**To:** design
**Subject:** kick-off, one-person motorised float tube

Small survey crews need to reach ponds, gravel pits and quiet lakes where no boat can be launched. One person carries the craft from the van, sits in it facing forward and works with hand-held instruments. We will build an inflatable float tube with an electric outboard drive, 50 a year. It is a middle-priced product: cost matters, but not above safety, and tooling must suit the volume.

What it has to do:

- Carry 136 kg of rider, drive and battery together, seated upright on calm fresh water. The rider wears a lifejacket.
- Run on 12 V at 220 W for 2.7 hours, and make at least 2.5 km/h loaded on still water.
- Use the battery that the crews already own and charge: 12.8 V, 50 Ah, 195 x 130 x 168 mm, 5.5 kg. It must stay dry.
- Weigh no more than 25 kg complete with battery.
- Measure no more than 1.3 m wide and 1.6 m long, inflated and in running trim, to suit the van's rack.
- Let the rider steer and stop the motor from the seat without turning round.
- Let the rider raise the propeller by at least 140 mm for shallows, without tools.
- Survive a propeller jammed by weed without burning the motor or its wiring.
- Get the rider home if the battery dies.
- Allow a punctured air chamber to be changed by the crew, away from the workshop.

Expect sun, mud, sand and wet storage. Stowage for notes and small gear should be within reach on both sides. Nothing needs to be mounted for the instruments.

Processes, materials and suppliers are open. Please come back with a layout, the load cases and a frank list of what still needs testing.

The designer's answer:

**What floats, and what it leaves room for**

The load is 136 kg, and the hull and frame add about 8.5 kg, so I need more than 145 litres under water. A closed ring 1.3 m across with a 325 mm tube would hold about 250 litres, but its hole is only 650 mm. A seat 440 mm long and a battery 130 mm deep leave 80 mm for the rider's legs. So I open the front. Two pontoons, 326 mm in diameter at the seat, run back and close in a narrower stern. The rider walks in backwards and sits down, and the battery stands in a well behind the seat.

The two bladders hold about 146 litres as drawn, and the seat block adds 456 x 440 x 130 mm = 26. That is 172 litres against 145 kg. It floats, with little in hand.

The bladders are 0.5 mm PVC film. Each is two halves with a flat flange all round, welded by radio frequency in one stroke of a flat die. A 1 mm coated cloth cover takes the pressure. It is sewn from flat patterns with 12 mm laps, which needs no moulds at 50 a year. A zip about 330 mm long in each top seam, behind the seat, lets a bladder out. The seat foam has sixteen blind holes, 85 mm wide and 100 deep, bored from below to save weight.

**Holding a motor on soft tubes**

220 W at 12 V is 18.3 A, and 50 Ah / 18.3 A = 2.7 hours. I expect 1.05 N m at 1,500 rpm, which is 165 W at the shaft. An ideal 176 mm propeller disc would turn that into (2 x 1,000 x 0.0243 x 165²)^⅓ = 110 N at standstill. A real one with a 75 mm hub gives less, and I design for 92 N. The propeller runs 560 mm below the mount, so the mount sees 92 x 0.56 = 52 N m, forwards or backwards.

A single cross tube lashed to the pontoons would simply roll under that. A rectangle spreads it, so the frame is 760 x 238 mm between pipe centres. A welded aluminium frame would do, but it needs a jig and a welder. Half-inch PVC pipe with stock elbows and tees needs a saw and cement. The lashing points lie 168 mm apart fore and aft, so the pair of cable ties that is being pulled takes 52 / 0.168 / 2 = 155 N on each. All four are rated at 1,110 N.

PVC surely fails in one place. The mount's torque enters the rear tube through two 6 mm pins at 26 N m each, which is about 80 MPa on a 3 mm wall, and PVC yields near 50. The middle of that tube is therefore 6061-T6, with an aluminium liner bonded through it and on to the outer ties. Those are PVC, and bend at the rear elbows with up to 155 N x 138 mm = 21 N m, about 31 MPa. Whether they bear that for hours in the sun has to be worked out; if not, they must be aluminium too.

**Tilt and height**

For shallows the whole motor slides up 160 mm. A hand knob tightens a split collar on the 24 x 2.5 mm aluminium shaft, and the collar rests on the sleeve that guides the shaft. With the motor down, the shaft bends most at the sleeve's lower end: 92 N x 467 mm = 43 N m, about 60 MPa beside the keyway. The keyway's end there may double that, and 6061-T6 yields near 240.

At the shore the motor also tilts 40 degrees aft. I would like a clamp alone to hold the tilt. A lever pulling 3.8 kN presses the tube with twice that, and at a friction of 0.2 it holds 2 x 0.2 x 7.6 kN x 10.65 mm = 32 N m. That is short of 52. So an aluminium quadrant stands on each side of the saddle, and the heads of two M6 screws run in the quadrants' slots. Going ahead, the slot ends take 52 / 2 / 0.044 = 590 N each. Going astern, a sprung 6 mm plunger at 60 mm radius holds. The cambered blades push less astern, so I expect about 500 N on it. Even at the full 92 N it would take 52 / 0.06 = 870 N, or 31 MPa in shear. The clamp only takes up play and holds the tilted motor.

**Steering past a backrest**

The motor stands behind the rider, so a handle on its head would have to be held behind the back. Steering cables would change length as the motor is raised. An arm clamped to the shaft rises with it. It reaches 300 mm to one side and carries a push rod that brings a handle beside the rider. Head and arm are set 30 degrees round from the pod, which keeps arm and rod clear of the raised backrest. A dog on the depth collar runs in a notch in the sleeve and allows 50 degrees each way, so the leads cannot wind up. I expect 1 to 3 N m of steering torque, or up to 10 N at the rod with the pod straight.

The hard case is a 100 N shove against a stop: 30 N m at the shaft, taken by 5 mm keys. The PVC arm then bends at its socket with 100 N x 278 mm, about 40 MPa. That is too close to what PVC bears, above all in the sun, so the arm must become aluminium tube.

**The pod**

Direct drive keeps gears and their oil out of the water. A pitch of 80 mm at 1,500 rpm gives 2 m/s before slip. The motor is a brushed two-pole machine: ferrite arcs in a steel tube with a 4 mm wall that returns their flux, a bought lamination stack and commutator, and a stainless shaft. A 608 bearing sits in the nose and a 6000 behind. A wave washer preloads them with 120 N, more than the 92 N of astern thrust. Two lip seals close the shaft and two O-rings close the tube.

The nose is an A356 casting because boss, skeg and cavity would be wasteful to mill from solid. The end cap and tube are round, so they are turned. Propeller, head, split collar, arm fittings and paddle ends are nylon powder prints: at 50 a year no mould pays, and keyed pockets and angled sockets cost nothing extra.

**Wiring and a jammed propeller**

The battery sits in a watertight box strapped to the well's floor. A breaker and a keyed socket are in its lid, with 32 mm of wiring room below. A sheathed 2 x 4 mm² lead rises to the head, where one rocker sets ahead, off and astern, and the other sets high and low. The stop toggle is in the rod's handle. It carries only the coil current of a relay in the head, so a broken lead also stops the motor. A plain toggle would stay on if the rider were tipped out. This one's lever springs to off, and only the clip of a cord on the lifejacket holds it on. The rider stops the motor by pulling the clip off, and a fall overboard should do the same. Cord and clip are bought with the switch and stay on the lifejacket, so they are not drawn.

Low speed puts 0.4 ohm in series, on the water-cooled nose. Jammed on high, the motor draws about 75 A, so the circuit is 12.8 / 75 = 0.17 ohm and the 25 A breaker must trip. Jammed on low it draws 12.8 / 0.57 = 22 A, which the breaker ignores, so a thermal cut-out sits on the resistor.

**Order of building**

Sew the cover, fit bladders, seat and backrest, and lash on the cemented frame. Build the motor, potting its three wires where they enter the nose, and bond and pin the shaft in. Clamp on the saddle and sleeve, slide the lower stop collar onto the shaft and pass the shaft up through the sleeve, then add the upper collars, propeller, arm and head. The rod goes on after them, and the battery is plugged in last. With the propeller off, two long bolts open the pod for brushes and seals. The nose and shaft stay together for good.

**Check against the brief**

- 136 kg: met on paper with 172 litres; to be tested afloat. It will not right itself from a large heel, and how far the rider may lean has to be worked out. A rider tipped out could meet a turning propeller, so a cord to the lifejacket cuts the relay's coil current. Its pull first draws the rod along and turns the motor, so the cord's length and the clip's grip are to be tested with a rider going out over the front and over each side. With one bladder flat, 73 + 26 = 99 litres do not carry the full load, hence the lifejacket. That is not enough, and safety with a chamber flat is missed: before release each pontoon must have two or more separate chambers, large enough to carry the full load with any one flat, without counting the air in the seat's holes, which spills as the boat leans. It will lean towards the flat one, so the trial afloat must include each chamber empty in turn. Without its holes the seat gives 26 - 9 = 17 litres. With two equal chambers a side, the three that are left must then hold 145 - 17 = 128 litres, and all four at least 171, against 146 now. The pontoons' new size and the walls between the chambers have to be worked out.
- 12 V, 220 W, 2.7 hours: met only with a new, full battery run right down; there is nothing in hand. A worn battery misses it, so I must ask the buyer at what capacity the crews replace theirs.
- 2.5 km/h: to be tested; I estimate 3 to 4.
- Battery: fits at its stated size, with only 0.2 mm a side, so the box is to be tried on the crews' own batteries. Its sealing is to be tested.
- 25 kg: met by estimate at 18.5 kg, or about 21 if the foam comes in dense; to be weighed, and carried by one person.
- Size: met as drawn, just under 1.19 m wide and 1.4 m long with the rod forward. Pontoons that carry the full load with a chamber flat will be larger, and room for the head may lengthen the boat, so both figures must be checked again.
- Steering and stop from the seat: the stop is met, by the clip's cord. Steering isn't shown: at one full lock the handle comes back about level with the backrest's face, so the reach is to be tried, and the rod lengthened if it fails. Speed, direction and height are still set on the motor, behind the rider's back.
- 140 mm of lift without tools: the travel is met, at 160. Whether a seated rider can reach the knob and lift the motor behind the raised backrest is to be tested.
- Jammed propeller: a breaker guards high speed and a cut-out low, but survival isn't shown. At 75 A the hot winding gains about 6 °C a second, so trip times are to be tested against its wire's 180 °C, and a faster breaker fitted if it gets there.
- Dead battery: a paddle is stowed on one pocket; to be tried loaded.
- Chamber change: a zip is provided; to be tried with the frame on.
- Stowage: met, with a zipped pocket on each pontoon beside the seat.
- Sun, mud, sand and wet storage: to be tested, above all on cloth, zips and shaft seals.
- Cost: not costed; parts, labour and tooling must be priced for 50 a year.

Some trade-offs remain. The tilt is locked under way and has no release if the skeg strikes bottom, so the rider must raise the motor in time. A missed shallow could pitch the rider off the open front, and safety against that is missed. Before release the tilt lock must be made to yield to such a blow, though not to full thrust astern, with room for the head to swing while the backrest is up. The load at which the lock lets go, and where mount and head must then stand, have to be worked out. The model has none of the changes still needed before release: it has a single bladder in each pontoon, a steering arm of PVC, a skeg that is too long, and a tilt lock that does not yield, with no room for the head to swing while the backrest is up. Tilting needs the backrest folded, because the head swings forward into it. Raised and tilted, the skeg is still a few millimetres below the pontoons, so the boat must not be set down hard on its stern, and the skeg has to be shortened to clear them. Low speed wastes 10² x 0.4 = 40 W as heat. The steel motor tube depends on its paint, which is to be tested against sand too.

design.py (build123d, millimetres) builds the pieces and their assembly, and ends with product, the parts list, where each made piece names the folder of its shop programs. Its other words: bodies: what moves as one, the first standing still; joins: how the copies of a body hold; joints: a tree, each at 0 in the pose drawn; stops: copies that meet at the end of a range; cables: drawn only; order: each copy with the way it comes from, and how far; show: about six seconds of the product at work; stands: false if it is held, hung or bolted down; mounted: what a wall, door or bench holds; slings: cloth or cord fast to two bodies; carries: the load of its use; yearly: how many are made in a year; spec: the ratings, loads, sizes and flows of such a product; drives: what moves each axis; tools: tool points with their payload; balances: it walks, flies, swims or balances. Part 1 of 4:

FILE: design.py
import functools
import math

from build123d import *


UP = (Align.CENTER, Align.CENTER, Align.MIN)
DOWN = (Align.CENTER, Align.CENTER, Align.MAX)
SIDES = (1, -1)  # right, left
FAR = 2000

# ---- Hull: y runs from the open end to the stern
# The cover is sewn from flat patterns, gathered at the bows and in gores round the stern; the cloth is not stretched, and the bladders give it its shape.
CLOTH = 1
WEBBING = 1.5
SEAM = 12  # panels lap so far, and are sewn through the lap with two rows of stitches
BOW_X, BOW_Z = 392, 518  # the pontoon's axis at its front end
DROOP, RISE = 0.075, 0.64  # the axis sinks towards the stern, and rises as it turns inward
PONTOON = [(392, 28, 102.5), (392, 45, 116), (392, 80, 134), (392, 140, 148), (392, 230, 158), (391, 340, 163), (391, 470, 163),
           (389, 600, 161), (384, 730, 156), (369, 850, 144), (325, 965, 132), (260, 1075, 120), (188, 1175, 110), (124, 1252, 102)]  # x, y, radius
STERN = [(62, 1292, 623, 95), (0, 1300, 629, 93)]  # x, y, z, radius
RING_Y, RING_R = PONTOON[1][1:]  # the seam behind the end ring
DISC_Y, DISC_R = 11, 74
RING_LIFT = 0.7  # the ring lies over the top panel, which lies over the side panel
TOP_SEAM_Z, BOTTOM_SEAM_Z = 585, 385
STERN_PANEL_W, STERN_STRAP_Y, STERN_STRAP_R, STERN_STRAP_ARC = 100, 1304, 650, 8.8
FILM = 0.5  # bladder wall
BLADDER_GAP = 6  # from the cover's outside; pumped up to 0.14 bar, the soft film stretches 7% and the cover takes the pressure
FLANGE_W, FLANGE_ROOT = 11, 4  # the halves are RF-welded flange to flange, 6 wide, in one stroke of a flat die; the seam draws in by the flange
BLADDER_BOW_R = 135  # its rounded front end stops short of the end disc until it is pumped up
VALVE_Y, VALVE_ANGLE, VALVE_HOLE = 930, 90, 25  # on the inner wall of the well
VALVE_THREAD, VALVE_NECK, VALVE_FOOT, VALVE_CAP_THREAD = 20, 6, 18.5, 16
ZIP_Y, ZIP_Z = (830, 1110), (TOP_SEAM_Z - SEAM, TOP_SEAM_Z)  # closes the top seam behind the seat, where the bladder comes out

POCKET = [(322, 348, 558, 580, 656), (334, 324, 578, 567, 668), (375, 312, 590, 560, 677), (480, 312, 588, 556, 680),
          (600, 314, 570, 550, 680), (685, 320, 552, 550, 677), (724, 330, 538, 555, 667), (736, 350, 518, 569, 653)]  # y, x0, x1, z0, z1
POCKET_FULLNESS, POCKET_SEAM, POCKET_TOP = 2.8, 4, (640, FAR)
LID_X, LID_Z, LID_SLOPE, LID_ZIP_W = 455, 680, 33, 6  # the plane of the lid's zip
WING_ZIP_X, WING_ZIP_Y, WING_POUCH_Y = (328, 436), (452, 462), 356
TOP_ZIP_X, TOP_ZIP_Y = (27, 35), (392, 680)  # along the lid; wing zip and top zip are the mouths of flat pouches
ZIP_PULLS = [(426, 457, 90), (491, 402, 0), (457, 660, 0)]  # x, y, turn: on the wing's, the top's and the lid's zip
BLADDER_PULL_Y = 1090
ROD_STRAPS, ROD_PATCH, ROD_PATCH_SIZE = [(396, 478), (418, 680)], (392, 420), (56, 30)  # on the left pocket, they hold a fishing rod
ROD_STRAP = [(-22, 0), (-12, 0), (-5, 14), (5, 14), (12, 0), (22, 0)]
LABEL_AT, LABEL_L, LABEL_R, LABEL_ARC, LABEL_LEAN, LABEL_LIFT = (377, 552), 125, 150, 33, -3, 0.9

SOCKET_Y, SOCKET_ANGLE, SOCKET_R = 106, 25, 146  # takes the spreader bar, which isn't fitted
BINDING_ARC, BINDING_W, BINDING_BAND, BINDING_MITRE = 56, 84, 22, 24
SOCKET_ARC = 33
STRAP_W = 25
TAB_Y, TAB_ANGLE, TAB_L, TAB_RETURN = 368, 39, 80, 38
BUCKLE_W, BUCKLE_H, BUCKLE_SOCKET_L, BUCKLE_PLUG_L = STRAP_W + 6, 8, 31, 23
BAR_W, BAR_H, BAR_SLOT, SOCKET_BAR, PLUG_BAR = 4, 5.5, 3.5, 29, 9.5  # the bars that the webbing goes round, and how far they lie from the buckle's joint
STRAP_TAIL = 40  # beyond a plug's ladder lock, to draw the strap tight by
BACK_STRAP = [(-289, 535, 613, -39), (-287, 575, 608, -39), (-284, 615, 602, -41), (-279, 655, 596, -43), (-274, 681, 592, -45), (-269, 692, 594, -47),
              (-263, 692, 598, -49), (-257, 681, 599, -53), (-249, 655, 594, -62), (-239, 625, 585, -74), (-230, 595, 577, -84),
              (-224, 562, 572, -90)]  # x, y, z, roll; 430 long from the plug's bar, it is slack while the backrest is folded, and taut at the end of its range
BACK_STRAP_END = 530
LOOSE_STRAP_W, LOOSE_STRAP_ANGLE, LOOSE_STRAP_SEWN = 38, 28, (822, 806, 790, 774)
LOOSE_STRAP = [(307, 735, 614, 26), (298, 660, 616, 35), (294, 600, 619, 36), (280, 530, 623, 36), (250, 450, 605, 28), (222, 396, 576, 13), (207, 377, 546, -6),
               (202, 373, 526, -18)]  # x, y, z, roll
HANDLE_Y, HANDLE_ANGLE = 420, 67
HANDLE = [(-100, 0), (-70, 0), (-40, 7), (40, 7), (70, 0), (100, 0)]
D_RING_PLACES = [(292, -55), (790, -55)]  # y, angle
D_RING_WIRE, TAB_SINK = 4, 0.3  # stitches pull a tab or loop into the cloth
D_RING_TAB = [(-24, 0), (-9, 0), (-3.5, D_RING_WIRE + TAB_SINK), (3.5, D_RING_WIRE + TAB_SINK), (9, 0), (14, 0)]

SEAT_W, SEAT_L, SEAT_H, SEAT_EDGE = 456, 440, 130, 24
SEAT_CORES, SEAT_CORE_PITCH, SEAT_CORE_D, SEAT_CORE_DEPTH = 4, 100, 85, 100  # blind, from below: they save weight and keep their air afloat
SEAT_REAR, SEAT_TOP = 825, 543
BACK_W, BACK_L, BACK_H, BACK_CORNER, BACK_EDGE = 440, 375, 66, 41, 14
BACK_TOP, BACK_SEAM = SEAT_TOP + BACK_H, BACK_H / 2 - BACK_EDGE - SEAM
BACK_RANGE = 95
HINGE_Y, HINGE_Z = SEAT_REAR - BACK_H / 2, SEAT_TOP + BACK_H / 2  # the backrest turns on its rounded heel, between two cloth ears
EAR_W, EAR_TIP, EAR_TAPER, EAR_FOOT = 60, 18, 22, 36  # an ear's foot is sewn to the seat's side, its tip to the backrest's on the axis
MESH_W, MESH_Y = 414, (574, 810)
MESH_BINDING_W, MESH_TAB_X, MESH_TAB_L = 15, -150, 45  # the mouth is bound, and a hook-and-loop tab holds it shut
CHAIN_W, CHAIN_PITCH, CHAIN_LOOPS, CHAIN_RISE = 25, 80, 5, 7  # the orange strip is sewn down into loops
BACK_TAB_W, BACK_TAB_L, BACK_TAB_Y = 38, 44, 510
FLOOR_Z = SEAT_TOP - SEAT_H - CLOTH
FLOOR_END = 1045
SEAT_FLOOR, WELL_FLOOR = (241, 232.5, 109), (235, 195.5, 129)  # half widths in front and behind, and the fold of the hems that lie on the pontoons

# ---- Frame: 1/2 inch schedule 40 pipe and slip fittings
PIPE_D, PIPE_WALL = 21.3, 3  # the wall is 2.8 at least, and 3 as extruded
FITTING_D, FITTING_BORE, FITTING_STOP, FITTING_L = 27.5, 21.4, 12.5, 30
FRAME_Y, FRAME_Z, FRAME_SLOPE = 845, 626, 8.3
FRAME_W, FRAME_DEPTH, TIE_X = 760, 238, 190
VENT_D = 3  # lets the solvent out of the cemented frame
LINER_D, LINER_WALL = 15, 2  # bonded in the rear cross tube, it takes the thrust's 52 N m on to the outer ties
# Four cable ties of 1,110 N lash the frame to loops of webbing, whose feet are box-stitched through a patch; full thrust pulls 155 N on each.
LASHING_W, LASHING_T, LASHING_HEAD = 12.7, 2, (9, 14)
FRAME_LOOP_W, FRAME_LOOP_AT, FRAME_LOOP_SKEW, FRAME_LOOP_LEAN = 20, 70, 21, 15  # under the outer ties, along the pontoon
FRAME_LOOP = [(-62, -2), (-22, -10.1), (-13, 0), (13, 0), (26, -17.2), (66, -21.6)]  # the underside, from its crown
REAR_LOOP_X, REAR_LOOP_SKEW, REAR_LOOP_LEAN = 262, 33, 8  # under the rear cross tube, across the pontoon
REAR_LOOP = [(-66, -8.5), (-47, -3), (-16, 0), (15, 0), (25, -12.2), (41, -21), (56, -33.2)]
FRAME_PATCH_Y = (835, 1150)  # inside the cover, it spreads the loops' pull and push over 640 cm2

# ---- Mount: origin on the rear cross tube's axis
TILT_Y = FRAME_Y + FRAME_DEPTH * math.cos(math.radians(FRAME_SLOPE))
TILT_Z = FRAME_Z + FRAME_DEPTH * math.sin(math.radians(FRAME_SLOPE))
TILT_RANGE = 40  # from upright, with the pod swinging aft
# A quadrant on each side of the saddle is pinned and bonded to the aluminium tilt tube: 26 N m each, 80 MPa between pin and tube.
QUADRANT_T, QUADRANT_PLAY, QUADRANT_RIM, QUADRANT_HUB_D, QUADRANT_HUB_L, QUADRANT_BORE = 8, 0.5, 22, 36, 18, 21.5
TILT_PIN_D, TILT_PIN_L, TILT_PIN_AT, TILT_PIN_HOLE = 6, 35, 12, 6.1  # through hub, tube and liner
# The heads of two screws in the saddle run in the quadrants' slots, whose ends are the stops: full thrust puts 590 N on each.
TILT_STOP_R, TILT_SLOT_W, TILT_STOP_ANGLE = 44, 10.2, -12  # the screws lie so far below level when the shaft is upright
# A sprung index plunger in the left quadrant drops into the saddle when the shaft is upright, and holds it going astern: 500 N in shear.
LOCK_R, LOCK_HOLE, LOCK_HOLE_DEPTH = 60, 6.2, 8
LOCK_D, LOCK_STROKE, LOCK_THREAD, LOCK_PITCH, LOCK_HEX, LOCK_KNOB = 6, 6, 12, 1.5, (14, 6), (25, 18)
SHAFT_OFFSET = 32
SHAFT_Y = TILT_Y + SHAFT_OFFSET
SADDLE_W, SADDLE_H, SADDLE_D, SADDLE_CORNER, CAP_D, CLAMP_GAP = 62, 46, 68, 4, 20, 0.75
SADDLE_SCREW_X, SADDLE_SCREW_Z, SADDLE_TAP, SADDLE_DRILL = 20, 16.5, 12, 15  # the cap rocks on two M5 screws, set with thread lock
# The lever, hand tight, draws the cap on with 3.8 kN. Its 32 N m of friction take up the play, and hold the motor's weight (12 N m) while it is tilted.
# Under way the tilt is locked, and shallows are met by raising the motor. It is tilted at the shore, with the backrest folded out of the head's way.
LEVER_X, LEVER_ANGLE, LEVER_L, LEVER_STUD = 17, -35, 63, 30
SLEEVE_D, SLEEVE_WALL, SLEEVE_Z, SLEEVE_L = 33.4, 4.55, 567, 163  # 1 inch schedule 80 pipe
SLEEVE_BORE, SLEEVE_SEAT = 24.5, 33.6
PLUG_SCREW_Z = (25, 47)  # two screws close the sleeve's grease holes
NOTCH, NOTCH_AT, DOG_ARC = 16, 60, 120  # the steering stops bear a shove of 100 N on the arm, 30 N m
STEER_STOP, STEER_POSE = 50, 34  # of the pod, from straight ahead
HEAD_TURN = 30  # head and arm are set so far to the left of the pod, which keeps arm and rod clear of the raised backrest from stop to stop
HEIGHT_RANGE = 160
COLLAR_Z, COLLAR_D, COLLAR_H, COLLAR_LUG, KNOB_X, SLIT = SLEEVE_Z + SLEEVE_L, 38, 24, 14, -20, 2
STOP_D, STOP_H, STOP_BORE = 40, 16, 24.2

# ---- Motor shaft and head
SHAFT_D, SHAFT_WALL = 24, 2.5
SHAFT_KEY_W, SHAFT_KEY_L, KEYWAY_W, KEYWAY_DEPTH = 5, 20, 5.1, 1.3  # DIN 6885 keys clock depth collar and arm at any height, in a keyway down the shaft's back
SHAFT_SEAT = 24.3
HEAD_Z = 907  # the joint between base and cover
HEAD = [(-146, 48, 43, 49), (-110, 48, 42, 53), (-20, 46, 38, 46), (28, 43, 34, 41), (50, 34, 26, 30)]  # y, half width at the joint and at the top, height
HEAD_FACE = HEAD[0][0]
HEAD_WALL, HEAD_EDGE, BASE_H, BASE_TAPER, LIP = 2.2, 9, 11, 7, 7
HEAD_SCREWS = [(side * x, y) for x, y in ((33, -90), (29, 14)) for side in SIDES]
HEAD_SCREW_SEAT, HEAD_SCREW_HOLE = -5, 3.6  # ISO 273 coarse
HEAD_BOSS_D, HEAD_PILOT_D, HEAD_PILOT_SEAT = 7.5, 6, 6.7  # the cover's bosses bear on the rims of seats that leave room for the scatter of two prints
RIB_X, RIB_Y, RIB_W, RIB_L = 16, -34, 8, 120
SOCKET_D, SOCKET_END, SHAFT_END, HEAD_BOLT_Z = 36, -46, -12, -30
CROSS_HOLE, CROSS_GRIP = 5.3, 37  # for the M5 bolt through head and shaft
POD_PIN_D, POD_PIN_L, POD_PIN_AT, POD_PIN_HOLE = 4, 35, 14, 4.1  # a dowel through boss and shaft carries and clocks the pod, and epoxy seals it
GROMMET_X, GROMMET_Y, GROMMET_HOLE, SUPPLY_HOLE = 11, 32, 10, 14  # for the rod's lead and the supply
RELAY_AT, RELAY_SIZE, RELAY_BOSS_H, RELAY_TAB = (19, -60), (28, 28, 26), 7, 8
STUB_D, STUB_L, STUB_Z, STUB_PIN_D, STUB_PIN_L, KEEL_D = 24, 90, -25, 20, 30, 30
FACE_T, FACE_W, FACE_TOP_W, FACE_H, FACE_Z = 0.76, 88, 81, 39, 23
ROCKER_X, ROCKER_CUT = 26, (30.2, 22.2)
ROCKER_DEPTH, ROCKER_TAB_L, THROW_PITCH, POLE_PITCH, BLADE_TAB = 17, 9, 10, 11, (0.8, 6.3)  # six push-on tabs: two poles, each a common between its two throws
SPLITTER_PITCH, SPLITTER_L, RECEPTACLE = 5, 9, (0.76, 6.3)  # a receptacle springs over its tab

# The pod hangs 560 under the mount: raised and tilted right up, the propeller stays 50 clear of the stern at any helm.
POD_Z, POD_D, POD_BORE = 100, 76, 70
NOSE_TIP, NOSE_WAIST, NOSE_FACE, SPIGOT_L, SPIGOT_D = -50, 0, 30, 8, 69.9
SPIGOT_END = NOSE_FACE + SPIGOT_L
GROOVE_D, GROOVE_W, GROOVE_AT, ORING_CORD = 67.6, 2, 2.5, 1.5  # the groove lies so far from the shoulder
CAVITY_D, CAVITY_FLOOR, PAD_D, PAD_Z = 62, -6.5, 38, -8
BOSS_D, BOSS_TOP, BOSS_FLOOR, BOSS_BORE, LEAD_HOLE = 36, 68, 40, 24.2, 16
CORE_PLACES, WIRE_D, CORE_HOLE, POTTING_L = [(2.6, 4.2), (-2.6, 4.2), (0, -4)], 3.5, 3.6, 6  # x, z of the three cores' holes in the floor of the potted well
SKEG = [(-30, -26), (-30, 26), (-100, 28), (-100, 12)]  # y, z
SKEG_T, CAST_FILLET = 6, 2.5
BOLT_X, BOLT_BOSS_D, BOLT_TAP, BOLT_DRILL, BOLT_L = 30, 12, 14, 17, 100
BOLT_HOLE, BOLT_RECESS_D, BOLT_SEAT = 4.5, 10, 126
WINDING_ROOM_D, WINDING_ROOM_L = 52, 10  # milled out of the bolts' bosses
KEY_W, KEY_L, KEY_PLAY = 6.35, 2, 0.25  # the notch in the nose that clocks the magnets' cage to the brushes
CAGE_D, CAGE_BORE, CAGE_PLAY = 69.6, 57, 0.2
HOLD_BACK_R, HOLD_BACK_D, HOLD_BACK = 19.5, 1.5, 0.6  # a pin here holds a brush so far back until the bearing has come between them
BRUSH_GUIDE_D = 21.8  # the brushes then ride over this sleeve onto the commutator
CUT_OUT_R, CUT_OUT_SIZE = 16.5, (8, 20, 4)
PILLAR_R, PILLAR_D, PILLAR_ANGLE, PILLAR_TAP, PILLAR_DRILL = 24.5, 9, 135, 8, 10.5
PLATE_Z, PLATE_D, PLATE_HOLE, PLATE_T, PLATE_NOTCH, PLATE_SCREW_HOLE = 10, 59, 25, 1.6, 16, 3.2
BRUSH_ANGLE, BRUSH_W, BRUSH_H, BRUSH_L, HOLDER_R, HOLDER_WALL = 45, 8, 11, 11, (12.8, 28.6), 0.6
LEAD_PAD_R, LEAD_PAD_ANGLES, LEAD_PAD_HOLE = 23, (88, 256, 277), 3  # a hole for each core: first brush; second brush on high and on low speed
TUBE_D, TUBE_L, TUBE_LEAD_IN = 78, 88, 0.8  # its wall returns the magnets' flux
TUBE_EDGE = (TUBE_D - POD_D) / 2  # chamfered down to nose and cap
CAP_FACE = NOSE_FACE + TUBE_L
CAP_START, CAP_END, CAP_LIP, CAP_HOLE = CAP_FACE - SPIGOT_L, 136, 2, 12
BEARING_SLIDE, BEARING_K5, SEAT_LEAD_IN = 0.01, 0.005, 0.5  # both outer rings slide in, both inner rings are pressed on
WAVE_D, WAVE_BORE, WAVE_T, WAVE_H = 25.6, 21.4, 0.5, 1.4  # behind the cap's bearing: 2.4 high when free, 120 N as fitted, against 92 N of thrust
NOSE_BEARING, CAP_BEARING, SEAL = (8, 22, 7), (10, 26, 8), (10, 22, 7)  # 608, 6000 and lip seal: bore, outside, width
CORE_D, CORE_Z, CORE_L, SLOTS, MAGNET_BORE, MAGNET_ARC, MAGNET_L = 54.6, 44, 50, 12, 56, 130, 56
SLOT_FLOOR_R, SLOT_FLOOR_W, SLOT_TOP_R, SLOT_TOP_W = 14, 3.4, 25.5, 9.6  # between teeth of even width
COMMUTATOR_D, COMMUTATOR_Z, WINDING_D, WINDING_BORE, WINDING_EDGE, OVERHANG = 22, 9, 52, 16, 12.5, 13
SPINDLE_D, CORE_SEAT_D, THREAD_Z, SPINDLE_END, PIN_Z, PIN_D, PIN_L = 10, 12, 165, 180, 146, 3, 20
SPINDLE_FREE_D, SPINDLE_COLLAR_D = 9.95, 14  # bearing and commutator slide freely as far as their seats, and the core stops on the collar
CORE_PLAY, KNURL_D, KNURL_PITCH, KNURL_L, KNURL_GAP = 0.02, 12.1, 0.5, 15, 2  # the core's seat centres it, and a straight knurl (DIN 82 RAA) before the collar drives it
PIN_HOLE, PIN_SINK = 3.1, 4.2  # the pin slides in, and the propeller's slot keeps it; countersunk to spare the seals' lips
PROP_PITCH, HUB_Z, HUB_END, HUB_D, HUB_END_D, HUB_WALL, HUB_RIBS, BLADES = 80, 138, 181, 75, 50, 2.5, 12, 3
BLADE = [(21, 34, 7, 0), (40, 44, 5.6, 2), (56, 44, 4.5, 5), (70, 38, 3.5, 8), (81, 27, 2.6, 12), (88, 12, 1.8, 16)]  # radius, chord, thickness, skew
BLADE_Z, NUT_SEAT = 159, THREAD_Z + 1

# ---- Steering arm and push rod: x runs out along the arm
ARM_TURN, ARM_DROP, ARM_Z, ARM_R = 25, 27, 840, 300  # with the pod straight, the arm stands 5 degrees aft of the beam
ARM_TIES = (95, 215)  # they hold the rod's lead under the arm
ARM_FROM, ARM_TO, ARM_SOCKET_L, PRINTED_SOCKET_D, PRINTED_BORE = 22, 288, 22, 28, 21.6
ARM_HUB_D, ARM_HUB_H = 36, 38
ARM_KEY_AT, ARM_KEY_RIB = -90 - ARM_TURN, 16
ARM_SCREW_X, ARM_LUG = -21, 10  # the hub's clamp
EYE_Z, EYE_T, EYE_D = 690, 10, 26
STEM_D, SWIVEL_D, SWIVEL_H, LIFT_PIN_H, LIFT_PIN_HOLE = 10, 18, 31, 20, 6.2  # the fork folds right over the swivel's top
CLIP_D, CLIP_T, CLIP_GROOVE = 7, 0.9, 0.95  # DIN 6799
GUIDE_D, GUIDE_WALL, GUIDE_BEND = 10, 1, 20
GUIDE = [(262, -11, 710), (296, -92, 726), (216, -74, 716), (190, -48, 770), (185, -44, 806)]
ROD_YAW, ROD_DROP, ROD_FROM, ROD_L = 3, 12.1, 40, 500
FORK_GAP, FORK_T, FORK_R, FORK_ROOT = 18.6, 4, 10, 24
LEAD_D, ROD_LEAD_D, BUSH_D, BUSH_AT, BUSH_L = 9, 6, 9, 8, 10  # sheathed twin of 4 and of 0.75 mm2
BOX_L, BOX_W, BOX_H, BOX_WALL, BOX_CORNER, BOX_LID_T = 70, 34, 38, 2.4, 6, 2.4
BOX_TOP, BOX_SCREW_Y, TOGGLE_HOLE = 16, 28.5, 12.2
BOX_BOSS, BOX_LEAD_Z, BOX_LEAD_END, COIL_WIRE_D, POTTING_GAP = (8, 10, 11), -4, 22, 1.8, 2.5  # resin fills the box to 5 over the toggle's tabs
SWING_RANGE, LIFT_RANGE = [-152.2, 69.7], [-16.4, 173.1]  # let go, the rod's handle lies on the left pontoon: at 0 with the motor down, lower with it raised

# ---- Supply
BATTERY_W, BATTERY_D, BATTERY_H, BATTERY_Y = 195, 130, 168, 937  # group U1 case
CASE_WALL, CASE_PLAY, CASE_ROOM, CASE_SKIRT, CASE_GASKET, CASE_CORNER, CASE_RIB = 2.5, 0.2, 32, 20, 2, 9, 30  # the battery's box
CASE_W, CASE_D = BATTERY_W + 2 * (CASE_PLAY + CASE_WALL), BATTERY_D + 2 * (CASE_PLAY + CASE_WALL)
CASE_H, LID_OVER = BATTERY_H + CASE_ROOM + 2 * CASE_WALL, CASE_WALL + 0.4
POST_X, POST_Y, POST_H, LUG_T = 76, -46, 4, 1
BREAKER_AT, BREAKER_STUD_X, BREAKER_H, BREAKER_NECK = (-45, 42), 12, 14, 10  # under the lid
PLUG_AT, PLUG_D, PLUG_H, PLUG_L, SOCKET_NECK, SOCKET_FLANGE, SOCKET_DEPTH = (48, -36), 28, 17, 34, 20, 3, 15
SOCKET_TAB_X, SOCKET_TAB_L, FLAG_D, FLAG_L = 4, 9, 6.6, 12  # two tabs on the socket's rear face take flag terminals, whose leads leave sideways
STRAP_X, STRAP_FOOT, BATTERY_STRAP_Y, BATTERY_BUCKLE_Z = CASE_W / 2 + LID_OVER, 40, 4, 105
POST_D, POST_WASHER_T = 16, 0.5

# ---- Paddle: y runs from the grip to the blade
PADDLE_AT, PADDLE_ROLL, PADDLE_PITCH, PADDLE_YAW = (-340, 295, 683), 12, -2, -2
PADDLE_D, PADDLE_WALL, PADDLE_SOCKET_D, PADDLE_BORE = 22, 1, 27, 22.3
GRIP_L, GRIP_D, GRIP_END_D, GRIP_NECK = 104, 30, 22, 78
PADDLE_SHAFT_Y, PADDLE_SHAFT_L = 30, 400
NECK_Y, NECK_END = 370, 470
PADDLE_BLADE = [(14, 435), (58, 475), (79, 535), (82, 620), (73, 675), (42, 700)]  # half outline
PADDLE_T, HOOK_AT, HOOK_D = 3.5, (-42, 655), 26
PADDLE_LOOP_D, PADDLE_LOOP_W, PADDLE_LOOP_Y = 21.5, 14, 205  # drawn tight round the shaft
CORD_D, CORD_Y = 4, 401


def turned(angle, radius):
    return radius * math.cos(math.radians(angle)), radius * math.sin(math.radians(angle))


def slab(x=(-FAR, FAR), y=(-FAR, FAR), z=(-FAR, FAR)):
    return Solid.make_box(x[1] - x[0], y[1] - y[0], z[1] - z[0], Plane((x[0], y[0], z[0])))


def other_hand(piece):
    with BuildPart() as mirrored:
        mirror(piece, about=Plane.YZ)
    return mirrored.part


def both_hands(half):
    with BuildPart() as whole:
        add(half, clean=False)
        add(other_hand(half), clean=False)
    return whole.part


def panel(outside, inside, limits):
    """The skin between two bodies, trimmed to its seams, which lie on the faces of a box."""
    outer, inner = ((body & limits).faces() for body in (outside, inside))
    faces = []
    for wall in limits.faces():
        rims, holes = ([f for f in group if f.geom_type == GeomType.PLANE and abs(Plane(wall).to_local_coords(f.center()).Z) < 1e-4] for group in (outer, inner))
        faces += [rest for rim in rims for rest in (Sketch() + rim - holes if holes else rim).faces()]
        outer, inner = [f for f in outer if f not in rims], [f for f in inner if f not in holes]
    with BuildPart() as skin:
        add(Solid(Shell(faces + outer + inner)).fix(), clean=False)
    return skin.part


def pipe(d, wall, length):
    with BuildPart() as tube:
        with BuildSketch():
            Circle(d / 2)
            Circle(d / 2 - wall, mode=Mode.SUBTRACT)
        extrude(amount=length)
    return tube.part


def patch(length, width, thickness):
    with BuildPart() as cloth:
        Box(length, width, thickness, align=UP)
    return cloth.part


def rolled_strip(radius, width, arc):
    """Webbing laid round the y axis, from +z towards +x."""
    with BuildPart() as strip:
        with BuildSketch(Plane.YZ):
            with Locations((0, radius + WEBBING / 2)):
                Rectangle(width, WEBBING)
        revolve(axis=Axis.Y, revolution_arc=arc)
    return strip.part


# ---------------------------------------------------------------- pontoons

def axis_point(x, y):
    return Vector(x, y, BOW_Z - DROOP * y + RISE * (BOW_X - x))


def square_to(centre, way):
    way = way.normalized()
    return Plane(centre, x_dir=way.cross(Vector(0, 0, -1)).cross(way), z_dir=way)


@functools.cache
def pontoon(grow=0):
    """The right pontoon, run on past the stern's middle."""
    rows = [(axis_point(x, y), r) for x, y, r in PONTOON] + [(Vector(x, y, z), r) for x, y, z, r in STERN]
    rows += [(Vector(-c.X, c.Y, c.Z), r) for c, r in rows[-2:-5:-1]]
    ways = [Vector(0, 1, 0) if k < 4 else rows[k + 1][0] - rows[k - 1][0] for k in range(len(rows) - 1)]
    return Solid.make_loft([Wire.make_circle(r + grow, square_to(c, way)) for (c, r), way in zip(rows, ways)])


def on_pontoon(start, way, grow=0):
    """Where a ray leaves or meets the cover first, and the cover's outward direction there."""
    hits = pontoon(grow).find_intersection_points(Axis(start, way))
    return min((hit for hit in hits if (hit[0] - start).dot(way) > 0), key=lambda hit: (hit[0] - start).length)


@functools.cache
def on_cover(y, angle, side=1):
    """A place on the cover, so many degrees inward from its top: x runs to the stern, z outward."""
    (x0, y0, _), (x1, y1, _) = next(pair for pair in zip(PONTOON, PONTOON[1:]) if pair[1][1] > y)
    centre = axis_point(x0 + (x1 - x0) * (y - y0) / (y1 - y0), y)
    up, inward = turned(angle, 1)
    point, normal = on_pontoon(centre, Vector(-inward, 0, up))
    if point.Z < TOP_SEAM_Z - SEAM:
        point, normal = on_pontoon(centre, Vector(-inward, 0, up), -CLOTH)  # the side panel
    point, normal = (Vector(side * v.X, v.Y, v.Z) for v in (point, normal))
    return Plane(point, x_dir=normal.cross(Vector(0, 1, 0)).cross(normal), z_dir=normal).location


def valve_hole(side=1):
    return Solid.make_cylinder(VALVE_HOLE / 2, VALVE_FOOT + 2 * VALVE_NECK, Plane(on_cover(VALVE_Y, VALVE_ANGLE, side)).offset(-VALVE_FOOT))


def end_dome(grow=0):
    """A pontoon's front end, along -z: the disc's dome runs out into the ring's tighter arc."""
    dome_r = (DISC_R ** 2 + DISC_Y ** 2) / (2 * DISC_Y)
    seam, outward = Vector(DISC_R, -DISC_Y), Vector(DISC_R, dome_r - DISC_Y) / dome_r
    chord = Vector(RING_R + RING_LIFT, -RING_Y) - seam
    ring_r = -chord.dot(chord) / (2 * chord.dot(outward))
    rim = seam - outward * ring_r + Vector(ring_r + grow, 0)
    with BuildPart() as dome:
        with BuildSketch(Plane.XZ):
            with BuildLine():
                RadiusArc((0, grow), seam + outward * grow, dome_r + grow)
                RadiusArc(seam + outward * grow, rim, ring_r + grow)
                Polyline(rim, (0, rim.Y), (0, grow))
            make_face()
        revolve(axis=Axis.Z)
    return dome.part


def make_end_disc():
    return panel(end_dome(-CLOTH), end_dome(-2 * CLOTH), slab(z=(-DISC_Y - SEAM / 2, 1)))


def make_end_ring():
    return panel(end_dome(), end_dome(-CLOTH), slab(z=(-RING_Y, -DISC_Y)))


@functools.cache
def make_top_panel_right():
    return panel(pontoon(), pontoon(-CLOTH), slab(x=(0, FAR), y=(RING_Y - SEAM, FAR), z=(TOP_SEAM_Z, FAR)))


@functools.cache
def make_side_panel_right():
    with BuildPart() as side:
        add(panel(pontoon(-CLOTH), pontoon(-2 * CLOTH), slab(x=(0, FAR), y=(RING_Y - SEAM, FAR), z=(BOTTOM_SEAM_Z - SEAM, TOP_SEAM_Z + SEAM))))
        add(valve_hole(), mode=Mode.SUBTRACT)
    return side.part


@functools.cache
def make_bottom_panel_right():
    return panel(pontoon(), pontoon(-CLOTH), slab(z=(0, BOTTOM_SEAM_Z)))


def make_stern_panel():
    """Laps both top panels."""
    return both_hands(panel(pontoon(CLOTH), pontoon(), slab(x=(0, STERN_PANEL_W / 2), z=(TOP_SEAM_Z, FAR))))


def make_stern_tape():
    """Laps both side panels."""
    return both_hands(panel(pontoon(), pontoon(-CLOTH), slab(x=(0, 2 * SEAM), z=(0, TOP_SEAM_Z))))


def make_stern_strap():
    return rolled_strip(STERN_STRAP_R, STRAP_W, STERN_STRAP_ARC)


def stern_strap_place():
    point, normal = on_pontoon(Vector(0, STERN_STRAP_Y, FAR), Vector(0, 0, -1), CLOTH)
    return Plane(point, x_dir=(1, 0, 0), z_dir=(0, normal.Y, normal.Z)).location * Pos(0, 0, -STERN_STRAP_R) * Rot(0, -STERN_STRAP_ARC / 2, 0)


@functools.cache
def make_frame_patch_right():
    return panel(pontoon(-CLOTH), pontoon(-2 * CLOTH), slab(x=(0, FAR), y=FRAME_PATCH_Y, z=(TOP_SEAM_Z + SEAM, FAR)))


def make_frame_patch_left():
    return other_hand(make_frame_patch_right())


def make_top_panel_left():
    return other_hand(make_top_panel_right())


def make_side_panel_left():
    return other_hand(make_side_panel_right())


def make_bottom_panel_left():
    return other_hand(make_bottom_panel_right())


def bladder_place(side=1):
    """The plane of the bladder's welded seam, in which the pontoon's axis lies."""
    normal, along = Vector(side * RISE, DROOP, 1), Vector(0, 1, -DROOP)
    return Plane((side * BOW_X, 0, BOW_Z), x_dir=along.cross(normal), z_dir=normal).location


def on_plinth(r, grow=0, flange=FLANGE_W):
    """Half of the bladder's section, with its roots rounded onto a plinth whose top is the flange's."""
    wide, spring, top = r - FLANGE_W, FILM + FLANGE_ROOT, FILM + grow
    with BuildSketch() as section:
        with BuildLine():
            Polyline((0, -spring), (wide + flange, -spring), (wide + flange, top), (wide + FLANGE_ROOT, top))
            RadiusArc((wide + FLANGE_ROOT, top), (wide + grow, spring), FLANGE_ROOT - grow)
            mirror(about=Plane.YZ)
        with BuildLine():
            EllipticalCenterArc((0, spring), wide + grow, r - spring + grow, start_angle=0, arc_size=180)
        make_face()
    return section.sketch


def film_section(r):
    with BuildSketch() as film:
        add(on_plinth(r))
        add(on_plinth(r, -FILM), mode=Mode.SUBTRACT)
    return film.sketch


def bladder_form(section, side):
    """Runs a section along the pontoon's axis, and turns it round at both ends."""
    radii = [BLADDER_BOW_R] + [r - BLADDER_GAP for _, _, r in PONTOON[4:]]
    centres = [Plane(bladder_place()).to_local_coords(axis_point(x, y)) for x, y, *_ in PONTOON[2:] + STERN[:1]]
    centres = [Vector(side * centre.X, centre.Y) for centre in centres]
    ways = [after - before for before, after in zip(centres, centres[2:])]
    places = [Plane(centre, x_dir=Vector(0, 0, 1).cross(way), z_dir=way).location for centre, way in zip(centres[1:], ways)]
    with BuildPart() as form:
        loft([place * section(r).face() for place, r in zip(places, radii)], clean=False)
        for k, keep in ((0, Keep.TOP), (-1, Keep.BOTTOM)):
            half = section(radii[k]).face().split(Plane.YZ, keep)
            revolve(places[k] * half, Axis.Y.located(places[k]), 180, clean=False)
    return form.part


@functools.cache
def make_bladder_top_right():
    return bladder_form(film_section, 1)


@functools.cache
def make_bladder_top_left():
    return bladder_form(film_section, -1)


def bladder_bottom(other_top, side):
    """The other side's upper half, turned over, with the valve's hole."""
    with BuildPart() as half:
        add(Rot(0, 180, 0) * other_top, clean=False)
        add(bladder_place(side).inverse() * valve_hole(side), mode=Mode.SUBTRACT, clean=False)
    return half.part


def make_bladder_bottom_right():
    return bladder_bottom(make_bladder_top_left(), 1)


def make_bladder_bottom_left():
    return bladder_bottom(make_bladder_top_right(), -1)


def make_valve_base():
    with BuildPart() as base:
        with Locations((0, 0, VALVE_NECK)):
            Cylinder(VALVE_HOLE / 2, VALVE_NECK + VALVE_FOOT, align=DOWN)
        with Locations((0, 0, -VALVE_FOOT)):
            Cylinder(22, 2, align=UP)  # welding flange
        Hole(VALVE_THREAD / 2)
    return base.part


def make_valve_body():
    with BuildPart() as body:
        Cylinder(VALVE_THREAD / 2, 14, align=DOWN)
        Cylinder(18, 6, align=UP)
        with PolarLocations(18.4, 18):
            Cylinder(1.2, 6, align=UP, mode=Mode.SUBTRACT)  # grip
        Cylinder(VALVE_CAP_THREAD / 2, 16, align=UP)
        with Locations((0, 0, -12)):
            Cylinder(5.5, 30, align=UP, mode=Mode.SUBTRACT)
        with Locations((0, 0, -14)):
            Cylinder(1.25, 2, align=UP, mode=Mode.SUBTRACT)
            with PolarLocations(3.7, 6):
                Cylinder(1.5, 2, align=UP, mode=Mode.SUBTRACT)  # air ways, which the flap shuts
    return body.part


def make_valve_flap():
    with BuildPart() as flap:
        Cylinder(7.5, 1, align=DOWN)
        Cylinder(1.25, 2, align=UP)
        with Locations((0, 0, 2)):
            Cone(2, 1, 2, align=UP)
    return flap.part


def make_valve_cap():
    with BuildPart() as cap:
        Cylinder(11.5, 12, align=UP)
        fillet(cap.edges().group_by(Axis.Z)[-1], 2)
        Cylinder(VALVE_CAP_THREAD / 2, 9, align=UP, mode=Mode.SUBTRACT)
    return cap.part


@functools.cache
def make_bladder_zip_right():
    return panel(pontoon(CLOTH / 2), pontoon(-CLOTH), slab(x=(0, 330), y=ZIP_Y, z=ZIP_Z))


def make_bladder_zip_left():
    return other_hand(make_bladder_zip_right())


def on_bladder_zip(side):
    """Its slider's place: x runs along the zip to the stern, z outward."""
    point, normal = (Vector(side * v.X, v.Y, v.Z) for v in on_pontoon(Vector(0, BLADDER_PULL_Y, sum(ZIP_Z) / 2), Vector(1, 0, 0), CLOTH / 2))
    return Plane(point - normal * TAB_SINK, x_dir=normal.cross(Vector(0, 0, side)), z_dir=normal).location


# ---------------------------------------------------------------- pockets

def lid_place(side=1):
    return Pos(side * LID_X, 0, LID_Z) * Rot(0, side * LID_SLOPE, 0)


@functools.cache
def pouch(grow=0):
    """The right pocket's full form, before the pontoon is taken out of it."""
    sections = []
    for k, (y, x0, x1, z0, z1) in enumerate(POCKET):
        y += grow * ((k == len(POCKET) - 1) - (k == 0))
        points = []
        for step in range(16):
            u, v = (math.copysign(abs(c) ** (2 / POCKET_FULLNESS), c) for c in turned(-101.25 + 22.5 * step, 1))
            points.append(Vector((x0 + x1) / 2 + u * ((x1 - x0) / 2 + grow), y, (z0 + z1) / 2 + v * ((z1 - z0) / 2 + grow)))
        sections.append(Wire([Edge.make_spline(points, periodic=True, parameters=list(range(17)))]))
    return Solid.make_loft(sections)


@functools.cache
def bag(grow=0):
    """The pocket on its pontoon, seen from the plane of its zip."""
    body = pouch(grow).cut(pontoon(-grow)).solid()
    underside = body.faces().sort_by(SortBy.AREA)[-2]
    return lid_place().inverse() * body.fillet(POCKET_SEAM + grow, underside.edges())


@functools.cache
def make_pocket_right():
    return panel(bag(), bag(-CLOTH), slab(z=(-FAR, -LID_ZIP_W / 2)))


@functools.cache
def make_pocket_lid_right():
    return panel(bag(), bag(-CLOTH), slab(z=(LID_ZIP_W / 2, FAR)))


def on_lid(outside, inside, limits):
    return panel(*(lid_place().inverse() * pouch(grow) for grow in (outside, inside)), limits)


@functools.cache
def make_lid_zip_right():
    return on_lid(WEBBING, -CLOTH, slab(z=(-LID_ZIP_W / 2, LID_ZIP_W / 2)))


@functools.cache
def make_lid_pouch_right():
    return on_lid(CLOTH, 0, slab(x=(TOP_ZIP_X[1], FAR), y=TOP_ZIP_Y, z=(LID_ZIP_W, FAR)))


@functools.cache
def make_wing_zip_right():
    return panel(pouch(WEBBING), pouch(), slab(x=WING_ZIP_X, y=WING_ZIP_Y, z=POCKET_TOP))


@functools.cache
def make_wing_pouch_right():
    return panel(pouch(CLOTH), pouch(), slab(x=WING_ZIP_X, y=(WING_POUCH_Y, WING_ZIP_Y[0]), z=POCKET_TOP))


@functools.cache
def make_top_zip_right():
    return on_lid(WEBBING, 0, slab(x=TOP_ZIP_X, y=TOP_ZIP_Y, z=(0, FAR)))


def on_pocket(x, y, side, grow=0):
    """A place on top of a pocket: x runs to the stern, z outward."""
    hits = pouch(grow).find_intersection_points(Axis((x, y, 0), (0, 0, 1)))
    point, normal = (Vector(side * v.X, v.Y, v.Z) for v in max(hits, key=lambda hit: hit[0].Z))
    return Plane(point, x_dir=normal.cross(Vector(0, 1, 0)).cross(normal), z_dir=normal).location


def make_zip_pull():
    with BuildPart() as pull:
        with BuildSketch():
            RectangleRounded(14, 11, 3)
        extrude(amount=4)
        with BuildSketch(Plane.XY.offset(4)):
            with Locations((-11, 0)):
                SlotOverall(30, 8)
            with Locations((-20, 0)):
                SlotOverall(7, 4, mode=Mode.SUBTRACT)
        extrude(amount=2)
    return pull.part


def make_rod_strap():
    return folded_strip(ROD_STRAP, PADDLE_LOOP_W)


def make_rod_patch():
    return patch(*ROD_PATCH_SIZE, WEBBING)


def make_licence_window():
    return rolled_strip(LABEL_R, LABEL_L, LABEL_ARC)


def make_pocket_left():
    return other_hand(make_pocket_right())


def make_pocket_lid_left():
    return other_hand(make_pocket_lid_right())


def make_lid_zip_left():
    return other_hand(make_lid_zip_right())


def make_wing_zip_left():
    return other_hand(make_wing_zip_right())


def make_wing_pouch_left():
    return other_hand(make_wing_pouch_right())


def make_lid_pouch_left():
    return other_hand(make_lid_pouch_right())


def make_top_zip_left():
    return other_hand(make_top_zip_right())


# ---------------------------------------------------------------- webbing

FOLD = 2  # inside radius of a fold in webbing
LOOP_ARC, FLAP_ARC = 357, 220  # the paddle's loop opens on top, where a flap of hook-and-loop tape laps both its ends
CORD_ARC, BALL_D = 350, 14  # the cord's free end hooks over the ball on the other


def strip_middle(points):
    """The middle line of webbing whose underside follows the points."""
    ways = [(Vector(*b) - Vector(*a)).normalized() for a, b in zip(points, points[1:])]
    ups = [Vector(-way.Y, way.X) for way in ways]
    return [tuple(Vector(*p) + (a + b) * (WEBBING / 2 / (1 + a.dot(b))))[:2] for p, a, b in zip(points, ups[:1] + ups, ups + ups[-1:])]


def folded_strip(points, width):
    """Webbing whose underside follows the points (x, z)."""
    with BuildPart() as strip:
        with BuildLine(Plane.XZ) as middle:
            FilletPolyline(*strip_middle(points), radius=FOLD + WEBBING / 2)
        with BuildSketch(Plane(middle.wire() @ 0, x_dir=(0, 1, 0), z_dir=middle.wire() % 0)):
            Rectangle(width, WEBBING)
        sweep(path=middle.wire())
    return strip.part


def bight(bar, tail):
    """The underside of webbing that comes along x, goes round a buckle's bar, and runs back on itself."""
    out, top, back = bar + BAR_W / 2 + WEBBING, BAR_H + 2 * WEBBING, 2 * WEBBING + 0.1
    knee = bar - BAR_W / 2 - 1.2
    return [(out, 0), (out, top), (knee, top), (knee - top + back, back), (bar - tail, back)]


def buckle_bar(x, width):
    with BuildPart() as bar:
        with BuildSketch(Plane.XZ):
            with Locations((x, BAR_H / 2)):
                SlotOverall(BAR_H, BAR_W, rotation=90)
        extrude(amount=width / 2 + 1, both=True)
    return bar.part


def make_socket_binding():
    with BuildPart() as binding:
        add(rolled_strip(SOCKET_R, BINDING_W, BINDING_ARC))
        with BuildSketch() as cuts:
            with Locations((BINDING_BAND, 0)):
                Rectangle(SOCKET_R, BINDING_W - 2 * BINDING_BAND, align=(Align.MIN, Align.CENTER))
            with Locations(*[(0, side * BINDING_W / 2) for side in SIDES]):
                RegularPolygon(BINDING_MITRE, 4)  # mitred folds at the closed end
        extrude(cuts.sketch, amount=2 * SOCKET_R, mode=Mode.SUBTRACT)
    return binding.part


def make_spreader_socket():
    return rolled_strip(SOCKET_R, BINDING_W - 2 * BINDING_BAND, SOCKET_ARC)


def socket_place(side, start=0):
    return on_cover(SOCKET_Y, SOCKET_ANGLE, side) * Rot(0, 0, side * 90) * Pos(0, 0, -SOCKET_R) * Rot(0, start - BINDING_ARC / 2, 0)


STRAP_TAB = [(-TAB_L / 2, 0), *bight(TAB_L / 2, TAB_RETURN)]


def make_strap_tab():
    return folded_strip(STRAP_TAB, STRAP_W)


def make_carry_handle():
    return folded_strip(HANDLE, STRAP_W)


def make_ring_tab():
    return folded_strip(D_RING_TAB, STRAP_W)


def make_d_ring():
    half = STRAP_W / 2 + D_RING_WIRE + 1
    with BuildPart() as ring:
        with BuildSketch():
            with BuildLine():
                Polyline((10, half), (0, half), (0, -half), (10, -half))
                ThreePointArc((10, -half), (10 + half, 0), (10, half))
            make_face()
            fillet(vertices().group_by(Axis.X)[0], D_RING_WIRE)
            middle = face()
            offset(amount=D_RING_WIRE / 2)
            add(offset(middle, amount=-D_RING_WIRE / 2, mode=Mode.PRIVATE), mode=Mode.SUBTRACT)
        extrude(amount=D_RING_WIRE)
        fillet(ring.edges().filter_by(Plane.XY), 1.2)
    return ring.part

def make_buckle_socket():
    with BuildPart() as socket:
        with BuildSketch():
            with Locations((-BUCKLE_SOCKET_L / 2, 0)):
                RectangleRounded(BUCKLE_SOCKET_L, BUCKLE_W, 1.4)
            with Locations(*[(-14.5, side * BUCKLE_W / 2) for side in SIDES]):
                RectangleRounded(12, 9, 1.5, mode=Mode.SUBTRACT)  # finger bays
            with Locations((-BUCKLE_SOCKET_L, 0)):
                Rectangle(BAR_W + BAR_SLOT, STRAP_W + 1, align=(Align.MIN, Align.CENTER), mode=Mode.SUBTRACT)
        extrude(amount=BUCKLE_H)
        add(buckle_bar(-SOCKET_BAR, STRAP_W))
        with Locations((-11, 0, BUCKLE_H / 2)):
            Box(22, BUCKLE_W - 5, BUCKLE_H - 2.8, mode=Mode.SUBTRACT)
    return socket.part


def make_buckle_plug(webbing=STRAP_W):
    prong = webbing / 2 - 1.5
    with BuildPart() as plug:
        with BuildSketch():
            with Locations((BUCKLE_PLUG_L / 2, 0)):
                RectangleRounded(BUCKLE_PLUG_L, BUCKLE_W - STRAP_W + webbing, 3)
            with Locations((BUCKLE_PLUG_L - BAR_SLOT, 0)):
                Rectangle(BUCKLE_PLUG_L - PLUG_BAR + BAR_W / 2, webbing + 1, align=(Align.MAX, Align.CENTER), mode=Mode.SUBTRACT)
        extrude(amount=BUCKLE_H)
        add(buckle_bar(PLUG_BAR, webbing))
        with Locations((BUCKLE_PLUG_L, 0)):
            Box(2 * BAR_W, webbing + 1, WEBBING + 0.1, align=UP, mode=Mode.SUBTRACT)  # the end bar jams the tail on the strap
        with Locations(*[(-10, y, BUCKLE_H / 2) for y in (-prong, 0, prong)]):
            Box(20, 3, BUCKLE_H - 3.2)  # prongs and guide
        with BuildSketch(Plane.XY.offset(BUCKLE_H / 2)):  # barbs that spring into the finger bays
            Polygon((-8.7, prong + 1), (-8.7, prong + 2.6), (-13, prong + 2.6), (-20, prong + 1), align=None)
            mirror(about=Plane.XZ)
        extrude(amount=BUCKLE_H / 2 - 1.6, both=True)
    return plug.part


def strap_sections(rows):
    """The planes across a slack strap."""
    points = [Vector(row[:3]) for row in rows]
    places = []
    for k, (point, row) in enumerate(zip(points, rows)):
        way = (points[min(k + 1, len(points) - 1)] - points[max(k - 1, 0)]).normalized()
        across = Vector(turned(row[3], 1)[0], 0, turned(row[3], 1)[1])
        places.append(Plane(point, x_dir=across - way * across.dot(way), z_dir=way))
    return places


def slack_strap(places, width):
    """Webbing between four rails, which run through the corners of its sections."""
    steps = [0]
    for a, b in zip(places, places[1:]):
        steps.append(steps[-1] + (b.origin - a.origin).length)
    corners = [(x * width / 2, y * WEBBING / 2) for x, y in ((1, 1), (-1, 1), (-1, -1), (1, -1))]
    rails = [Edge.make_spline([place.from_local_coords(corner) for place in places], parameters=steps) for corner in corners]
    sides = [Face.make_surface_from_curves(rails[k - 1], rails[k]) for k in range(4)]
    ends = [Face(Wire.make_polygon([rail @ end for rail in rails])) for end in (0, 1)]
    with BuildPart() as strap:
        add(Solid(Shell(sides + ends)).fix(), clean=False)
    return strap.part


def threaded(places, width, plug):
    """A slack strap that goes on through the ladder lock of the plug at its end."""
    through = plug * Pos(PLUG_BAR, 0, -WEBBING) * Rot(0, 0, 180)
    lead = -STRAP_TAIL - 2
    start = Plane(through * Pos(lead, 0, WEBBING / 2))
    across = start.y_dir * math.copysign(1, start.y_dir.dot(places[-1].x_dir))
    with BuildPart() as strap:
        add(slack_strap([*places, Plane(start.origin, x_dir=across, z_dir=start.x_dir)], width), clean=False)
        add(through * folded_strip([(lead, 0), *bight(0, STRAP_TAIL)], width), clean=False)
    return strap.part


def loose_plug_place():
    return strap_sections(LOOSE_STRAP)[-1].location * Rot(0, 90, 0) * Rot(90, 0, 0) * Pos(-STRAP_TAIL - PLUG_BAR - 12, 0, WEBBING / 2)


def make_loose_strap():
    sewn = [Plane(on_cover(y, LOOSE_STRAP_ANGLE) * Pos(0, 0, WEBBING / 2)) for y in LOOSE_STRAP_SEWN]
    return threaded([Plane(p.origin, x_dir=-p.y_dir, z_dir=-p.x_dir) for p in sewn] + strap_sections(LOOSE_STRAP), LOOSE_STRAP_W, loose_plug_place())


def buckle_place(side):
    return on_cover(TAB_Y, TAB_ANGLE, side) * Pos(TAB_L / 2 + SOCKET_BAR, 0, WEBBING)


@functools.cache
def make_back_strap_left():
    seam = Plane((-(BACK_W + WEBBING) / 2 + CLOTH, BACK_STRAP_END, HINGE_Z - BACK_EDGE / 2), x_dir=(0, 0, -1), z_dir=(0, 1, 0))
    return threaded([seam, *strap_sections(BACK_STRAP[::-1])], STRAP_W, buckle_place(-1))


def make_back_strap_right():
    return other_hand(make_back_strap_left())


def handle_place(side):
    """Both of the handle's feet lie on the cover."""
    front, rear = (on_cover(HANDLE_Y + y, HANDLE_ANGLE, side).position for y, _ in (HANDLE[1], HANDLE[-2]))
    along, normal = (rear - front).normalized(), Plane(on_cover(HANDLE_Y, HANDLE_ANGLE, side)).z_dir
    return Plane((front + rear) / 2, x_dir=along, z_dir=normal - along * normal.dot(along)).location


def under_pipe(side, skew):
    """A loop's place in its lashing."""
    return Pos(0, 0, -PIPE_D / 2 - WEBBING) * Rot(0, 0, 90 - side * (90 - skew))


def lashing(skew):
    """A cable tie round a pipe that lies along x, and round the loop under it, which crosses at the skew."""
    r, (along, across) = PIPE_D / 2, turned(skew, 1)
    span = (FRAME_LOOP_W + LASHING_W * abs(across)) / along + 1
    with BuildPart() as tie:
        with BuildSketch(Plane.YZ) as section:
            with BuildLine():
                corner = Vector(span / 2 + WEBBING / 2, -r - WEBBING / 2)
                lean = math.degrees(math.atan2(corner.Y, corner.X) + math.acos((r - WEBBING / 2) / corner.length))
                high, low = Vector(*turned(lean, r)), corner + Vector(*turned(lean, WEBBING / 2))
                ThreePointArc((0, r), turned((90 + lean) / 2, r), high)
                Line(high, low)
                RadiusArc(low, (corner.X, -r - WEBBING), WEBBING / 2)
                Line((corner.X, -r - WEBBING), (0, -r - WEBBING))
                mirror(about=Plane.YZ)
            inside = make_face()
            offset(amount=LASHING_T)
            with Locations(Location(high, lean)):
                Rectangle(*LASHING_HEAD, align=(Align.MIN, Align.CENTER))  # the head
            add(inside, mode=Mode.SUBTRACT)
        extrude(amount=LASHING_W / 2, both=True)
    return tie.part


def make_frame_loop():
    return folded_strip(FRAME_LOOP, FRAME_LOOP_W)


def make_rear_loop():
    return folded_strip(REAR_LOOP, FRAME_LOOP_W)


def make_paddle_loop():
    return rolled_strip(PADDLE_LOOP_D / 2, PADDLE_LOOP_W, LOOP_ARC)


def make_paddle_flap():
    return rolled_strip(PADDLE_LOOP_D / 2 + WEBBING, PADDLE_LOOP_W, FLAP_ARC)


def make_paddle_cord():
    with BuildPart() as cord:
        with BuildSketch(Plane.XZ.rotated((0, 0, (360 - CORD_ARC) / 2))):
            with Locations(((PADDLE_SOCKET_D + CORD_D) / 2, 0)):
                Circle(CORD_D / 2)
        revolve(axis=Axis.Z, revolution_arc=CORD_ARC)
    return cord.part


def make_cord_toggle():
    with BuildPart() as toggle:
        with Locations(((PADDLE_SOCKET_D + BALL_D) / 2, 0)):
            Sphere(BALL_D / 2)
        add(make_paddle_cord(), mode=Mode.SUBTRACT)
    return toggle.part


# ---------------------------------------------------------------- seat, backrest and floor

def seat_block(grow=0):
    """The seat's form, run on below its bottom seam."""
    with BuildPart() as block:
        with BuildSketch(Plane.YZ) as section:
            with Locations((0, SEAT_H / 2 + grow)):
                Rectangle(SEAT_L + 2 * grow, SEAT_H + SEAT_EDGE, align=(Align.CENTER, Align.MAX))
            fillet(section.vertices().group_by(Axis.Y)[-1], SEAT_EDGE + grow)
        extrude(amount=SEAT_W / 2 + grow, both=True)
    return block.part


def back_block(grow=0):
    with BuildPart() as block:
        with BuildSketch():
            RectangleRounded(BACK_W + 2 * grow, BACK_L + 2 * grow, BACK_CORNER + grow)
        extrude(amount=BACK_H / 2 + grow, both=True)
        fillet(block.edges().group_by(Axis.Z)[0] + block.edges().group_by(Axis.Z)[-1], BACK_EDGE + grow)
        with BuildSketch(Plane.YZ):  # the heel, round about the hinge's axis
            with Locations(((BACK_L - BACK_H) / 2, 0)):
                Rectangle(BACK_H, BACK_H, align=(Align.MIN, Align.MAX))
                Circle(BACK_H / 2 + grow, mode=Mode.SUBTRACT)
        extrude(amount=BACK_W, both=True, mode=Mode.SUBTRACT)
    return block.part


def make_seat_cover():
    return panel(seat_block(), seat_block(-CLOTH), slab(z=(-SEAT_H / 2, FAR)))


SEAT_CORE_PLACES = [tuple(place.position)[:2] for place in GridLocations(SEAT_CORE_PITCH, SEAT_CORE_PITCH, SEAT_CORES, SEAT_CORES)]


def make_seat_foam():
    with BuildPart() as foam:
        with BuildSketch(Plane.YZ):
            RectangleRounded(SEAT_L - 2 * CLOTH, SEAT_H - CLOTH, SEAT_EDGE - CLOTH)
        extrude(amount=SEAT_W / 2 - CLOTH, both=True)
        with Locations(*[(x, y, (CLOTH - SEAT_H) / 2) for x, y in SEAT_CORE_PLACES]):
            Cylinder(SEAT_CORE_D / 2, SEAT_CORE_DEPTH, align=UP, mode=Mode.SUBTRACT)
    return foam.part


def make_back_cover():
    return panel(back_block(-CLOTH), back_block(-2 * CLOTH), slab(z=(-FAR, BACK_SEAM + SEAM)))


def make_back_panel():
    return panel(back_block(), back_block(-CLOTH), slab(z=(BACK_SEAM, FAR)))


def make_back_foam():
    return back_block(-2 * CLOTH)


def hemmed(corners, hems):
    """A flat panel, its corners anticlockwise; a hem is (edge, angle, outline), and its outline runs along that edge from its middle, and outward from the fold."""
    with BuildPart() as cloth:
        with BuildSketch():
            Polygon(*corners, align=None)
        extrude(amount=CLOTH)
        for edge, angle, outline in hems:
            start, end = Vector(corners[edge - 1]), Vector(corners[edge])
            fold = Plane((start + end) / 2, x_dir=start - end).location * Pos(0, 0, FOLD + CLOTH)
            with BuildSketch(Plane(fold * Pos(0, 0, -FOLD - CLOTH / 2) * AGAINST_Y)):
                with Locations(((outline[0][0] + outline[1][0]) / 2, 0)):
                    Rectangle(outline[1][0] - outline[0][0], CLOTH)
            revolve(axis=Axis.X.located(fold), revolution_arc=angle)
            with BuildSketch(Plane(fold * Rot(angle, 0, 0) * Pos(0, 0, -FOLD - CLOTH))):
                Polygon(*outline, align=None)
            extrude(amount=CLOTH)
    return cloth.part


def hem(length):
    return [(-length / 2, 0), (length / 2, 0), (length / 2, SEAM), (-length / 2, SEAM)]


EAR_STEP, EAR_TOP = (SEAT_W - BACK_W) / 2 + CLOTH, HINGE_Z - SEAT_TOP + BACK_SEAM
EAR = [(-EAR_FOOT, 0), (FOLD, 0), (BACK_EDGE + FOLD, -EAR_STEP), (EAR_TOP, -EAR_STEP)]  # along x, up from the seat's top edge


def make_back_hinge():
    with BuildPart() as ear:
        add(folded_strip(EAR, EAR_W))
        with BuildSketch():
            Polygon((EAR_TOP - EAR_TAPER, EAR_W / 2), (EAR_TOP, EAR_TIP / 2), (EAR_TOP, EAR_W / 2), align=None)
            mirror(about=Plane.XZ)
        extrude(amount=2 * EAR_STEP, both=True, mode=Mode.SUBTRACT)
    return ear.part


def make_mesh_pocket():
    return patch(MESH_W, MESH_Y[1] - MESH_Y[0], CLOTH)


def make_mesh_binding():
    return patch(MESH_W, MESH_BINDING_W, CLOTH)


def make_mesh_tab():
    return patch(MESH_TAB_L, STRAP_W, WEBBING)


def chain_points():
    start = -CHAIN_PITCH * CHAIN_LOOPS / 2
    loops = [(start + CHAIN_PITCH * (k + part), z) for k in range(CHAIN_LOOPS) for part, z in ((0.1, 0), (0.5, CHAIN_RISE), (0.9, 0))]
    return [(start - 4, 0), *loops, (4 - start, 0)]


def make_gear_loops():
    return folded_strip(chain_points(), CHAIN_W)


def make_back_tab():
    return patch(BACK_TAB_W, BACK_TAB_L, WEBBING)
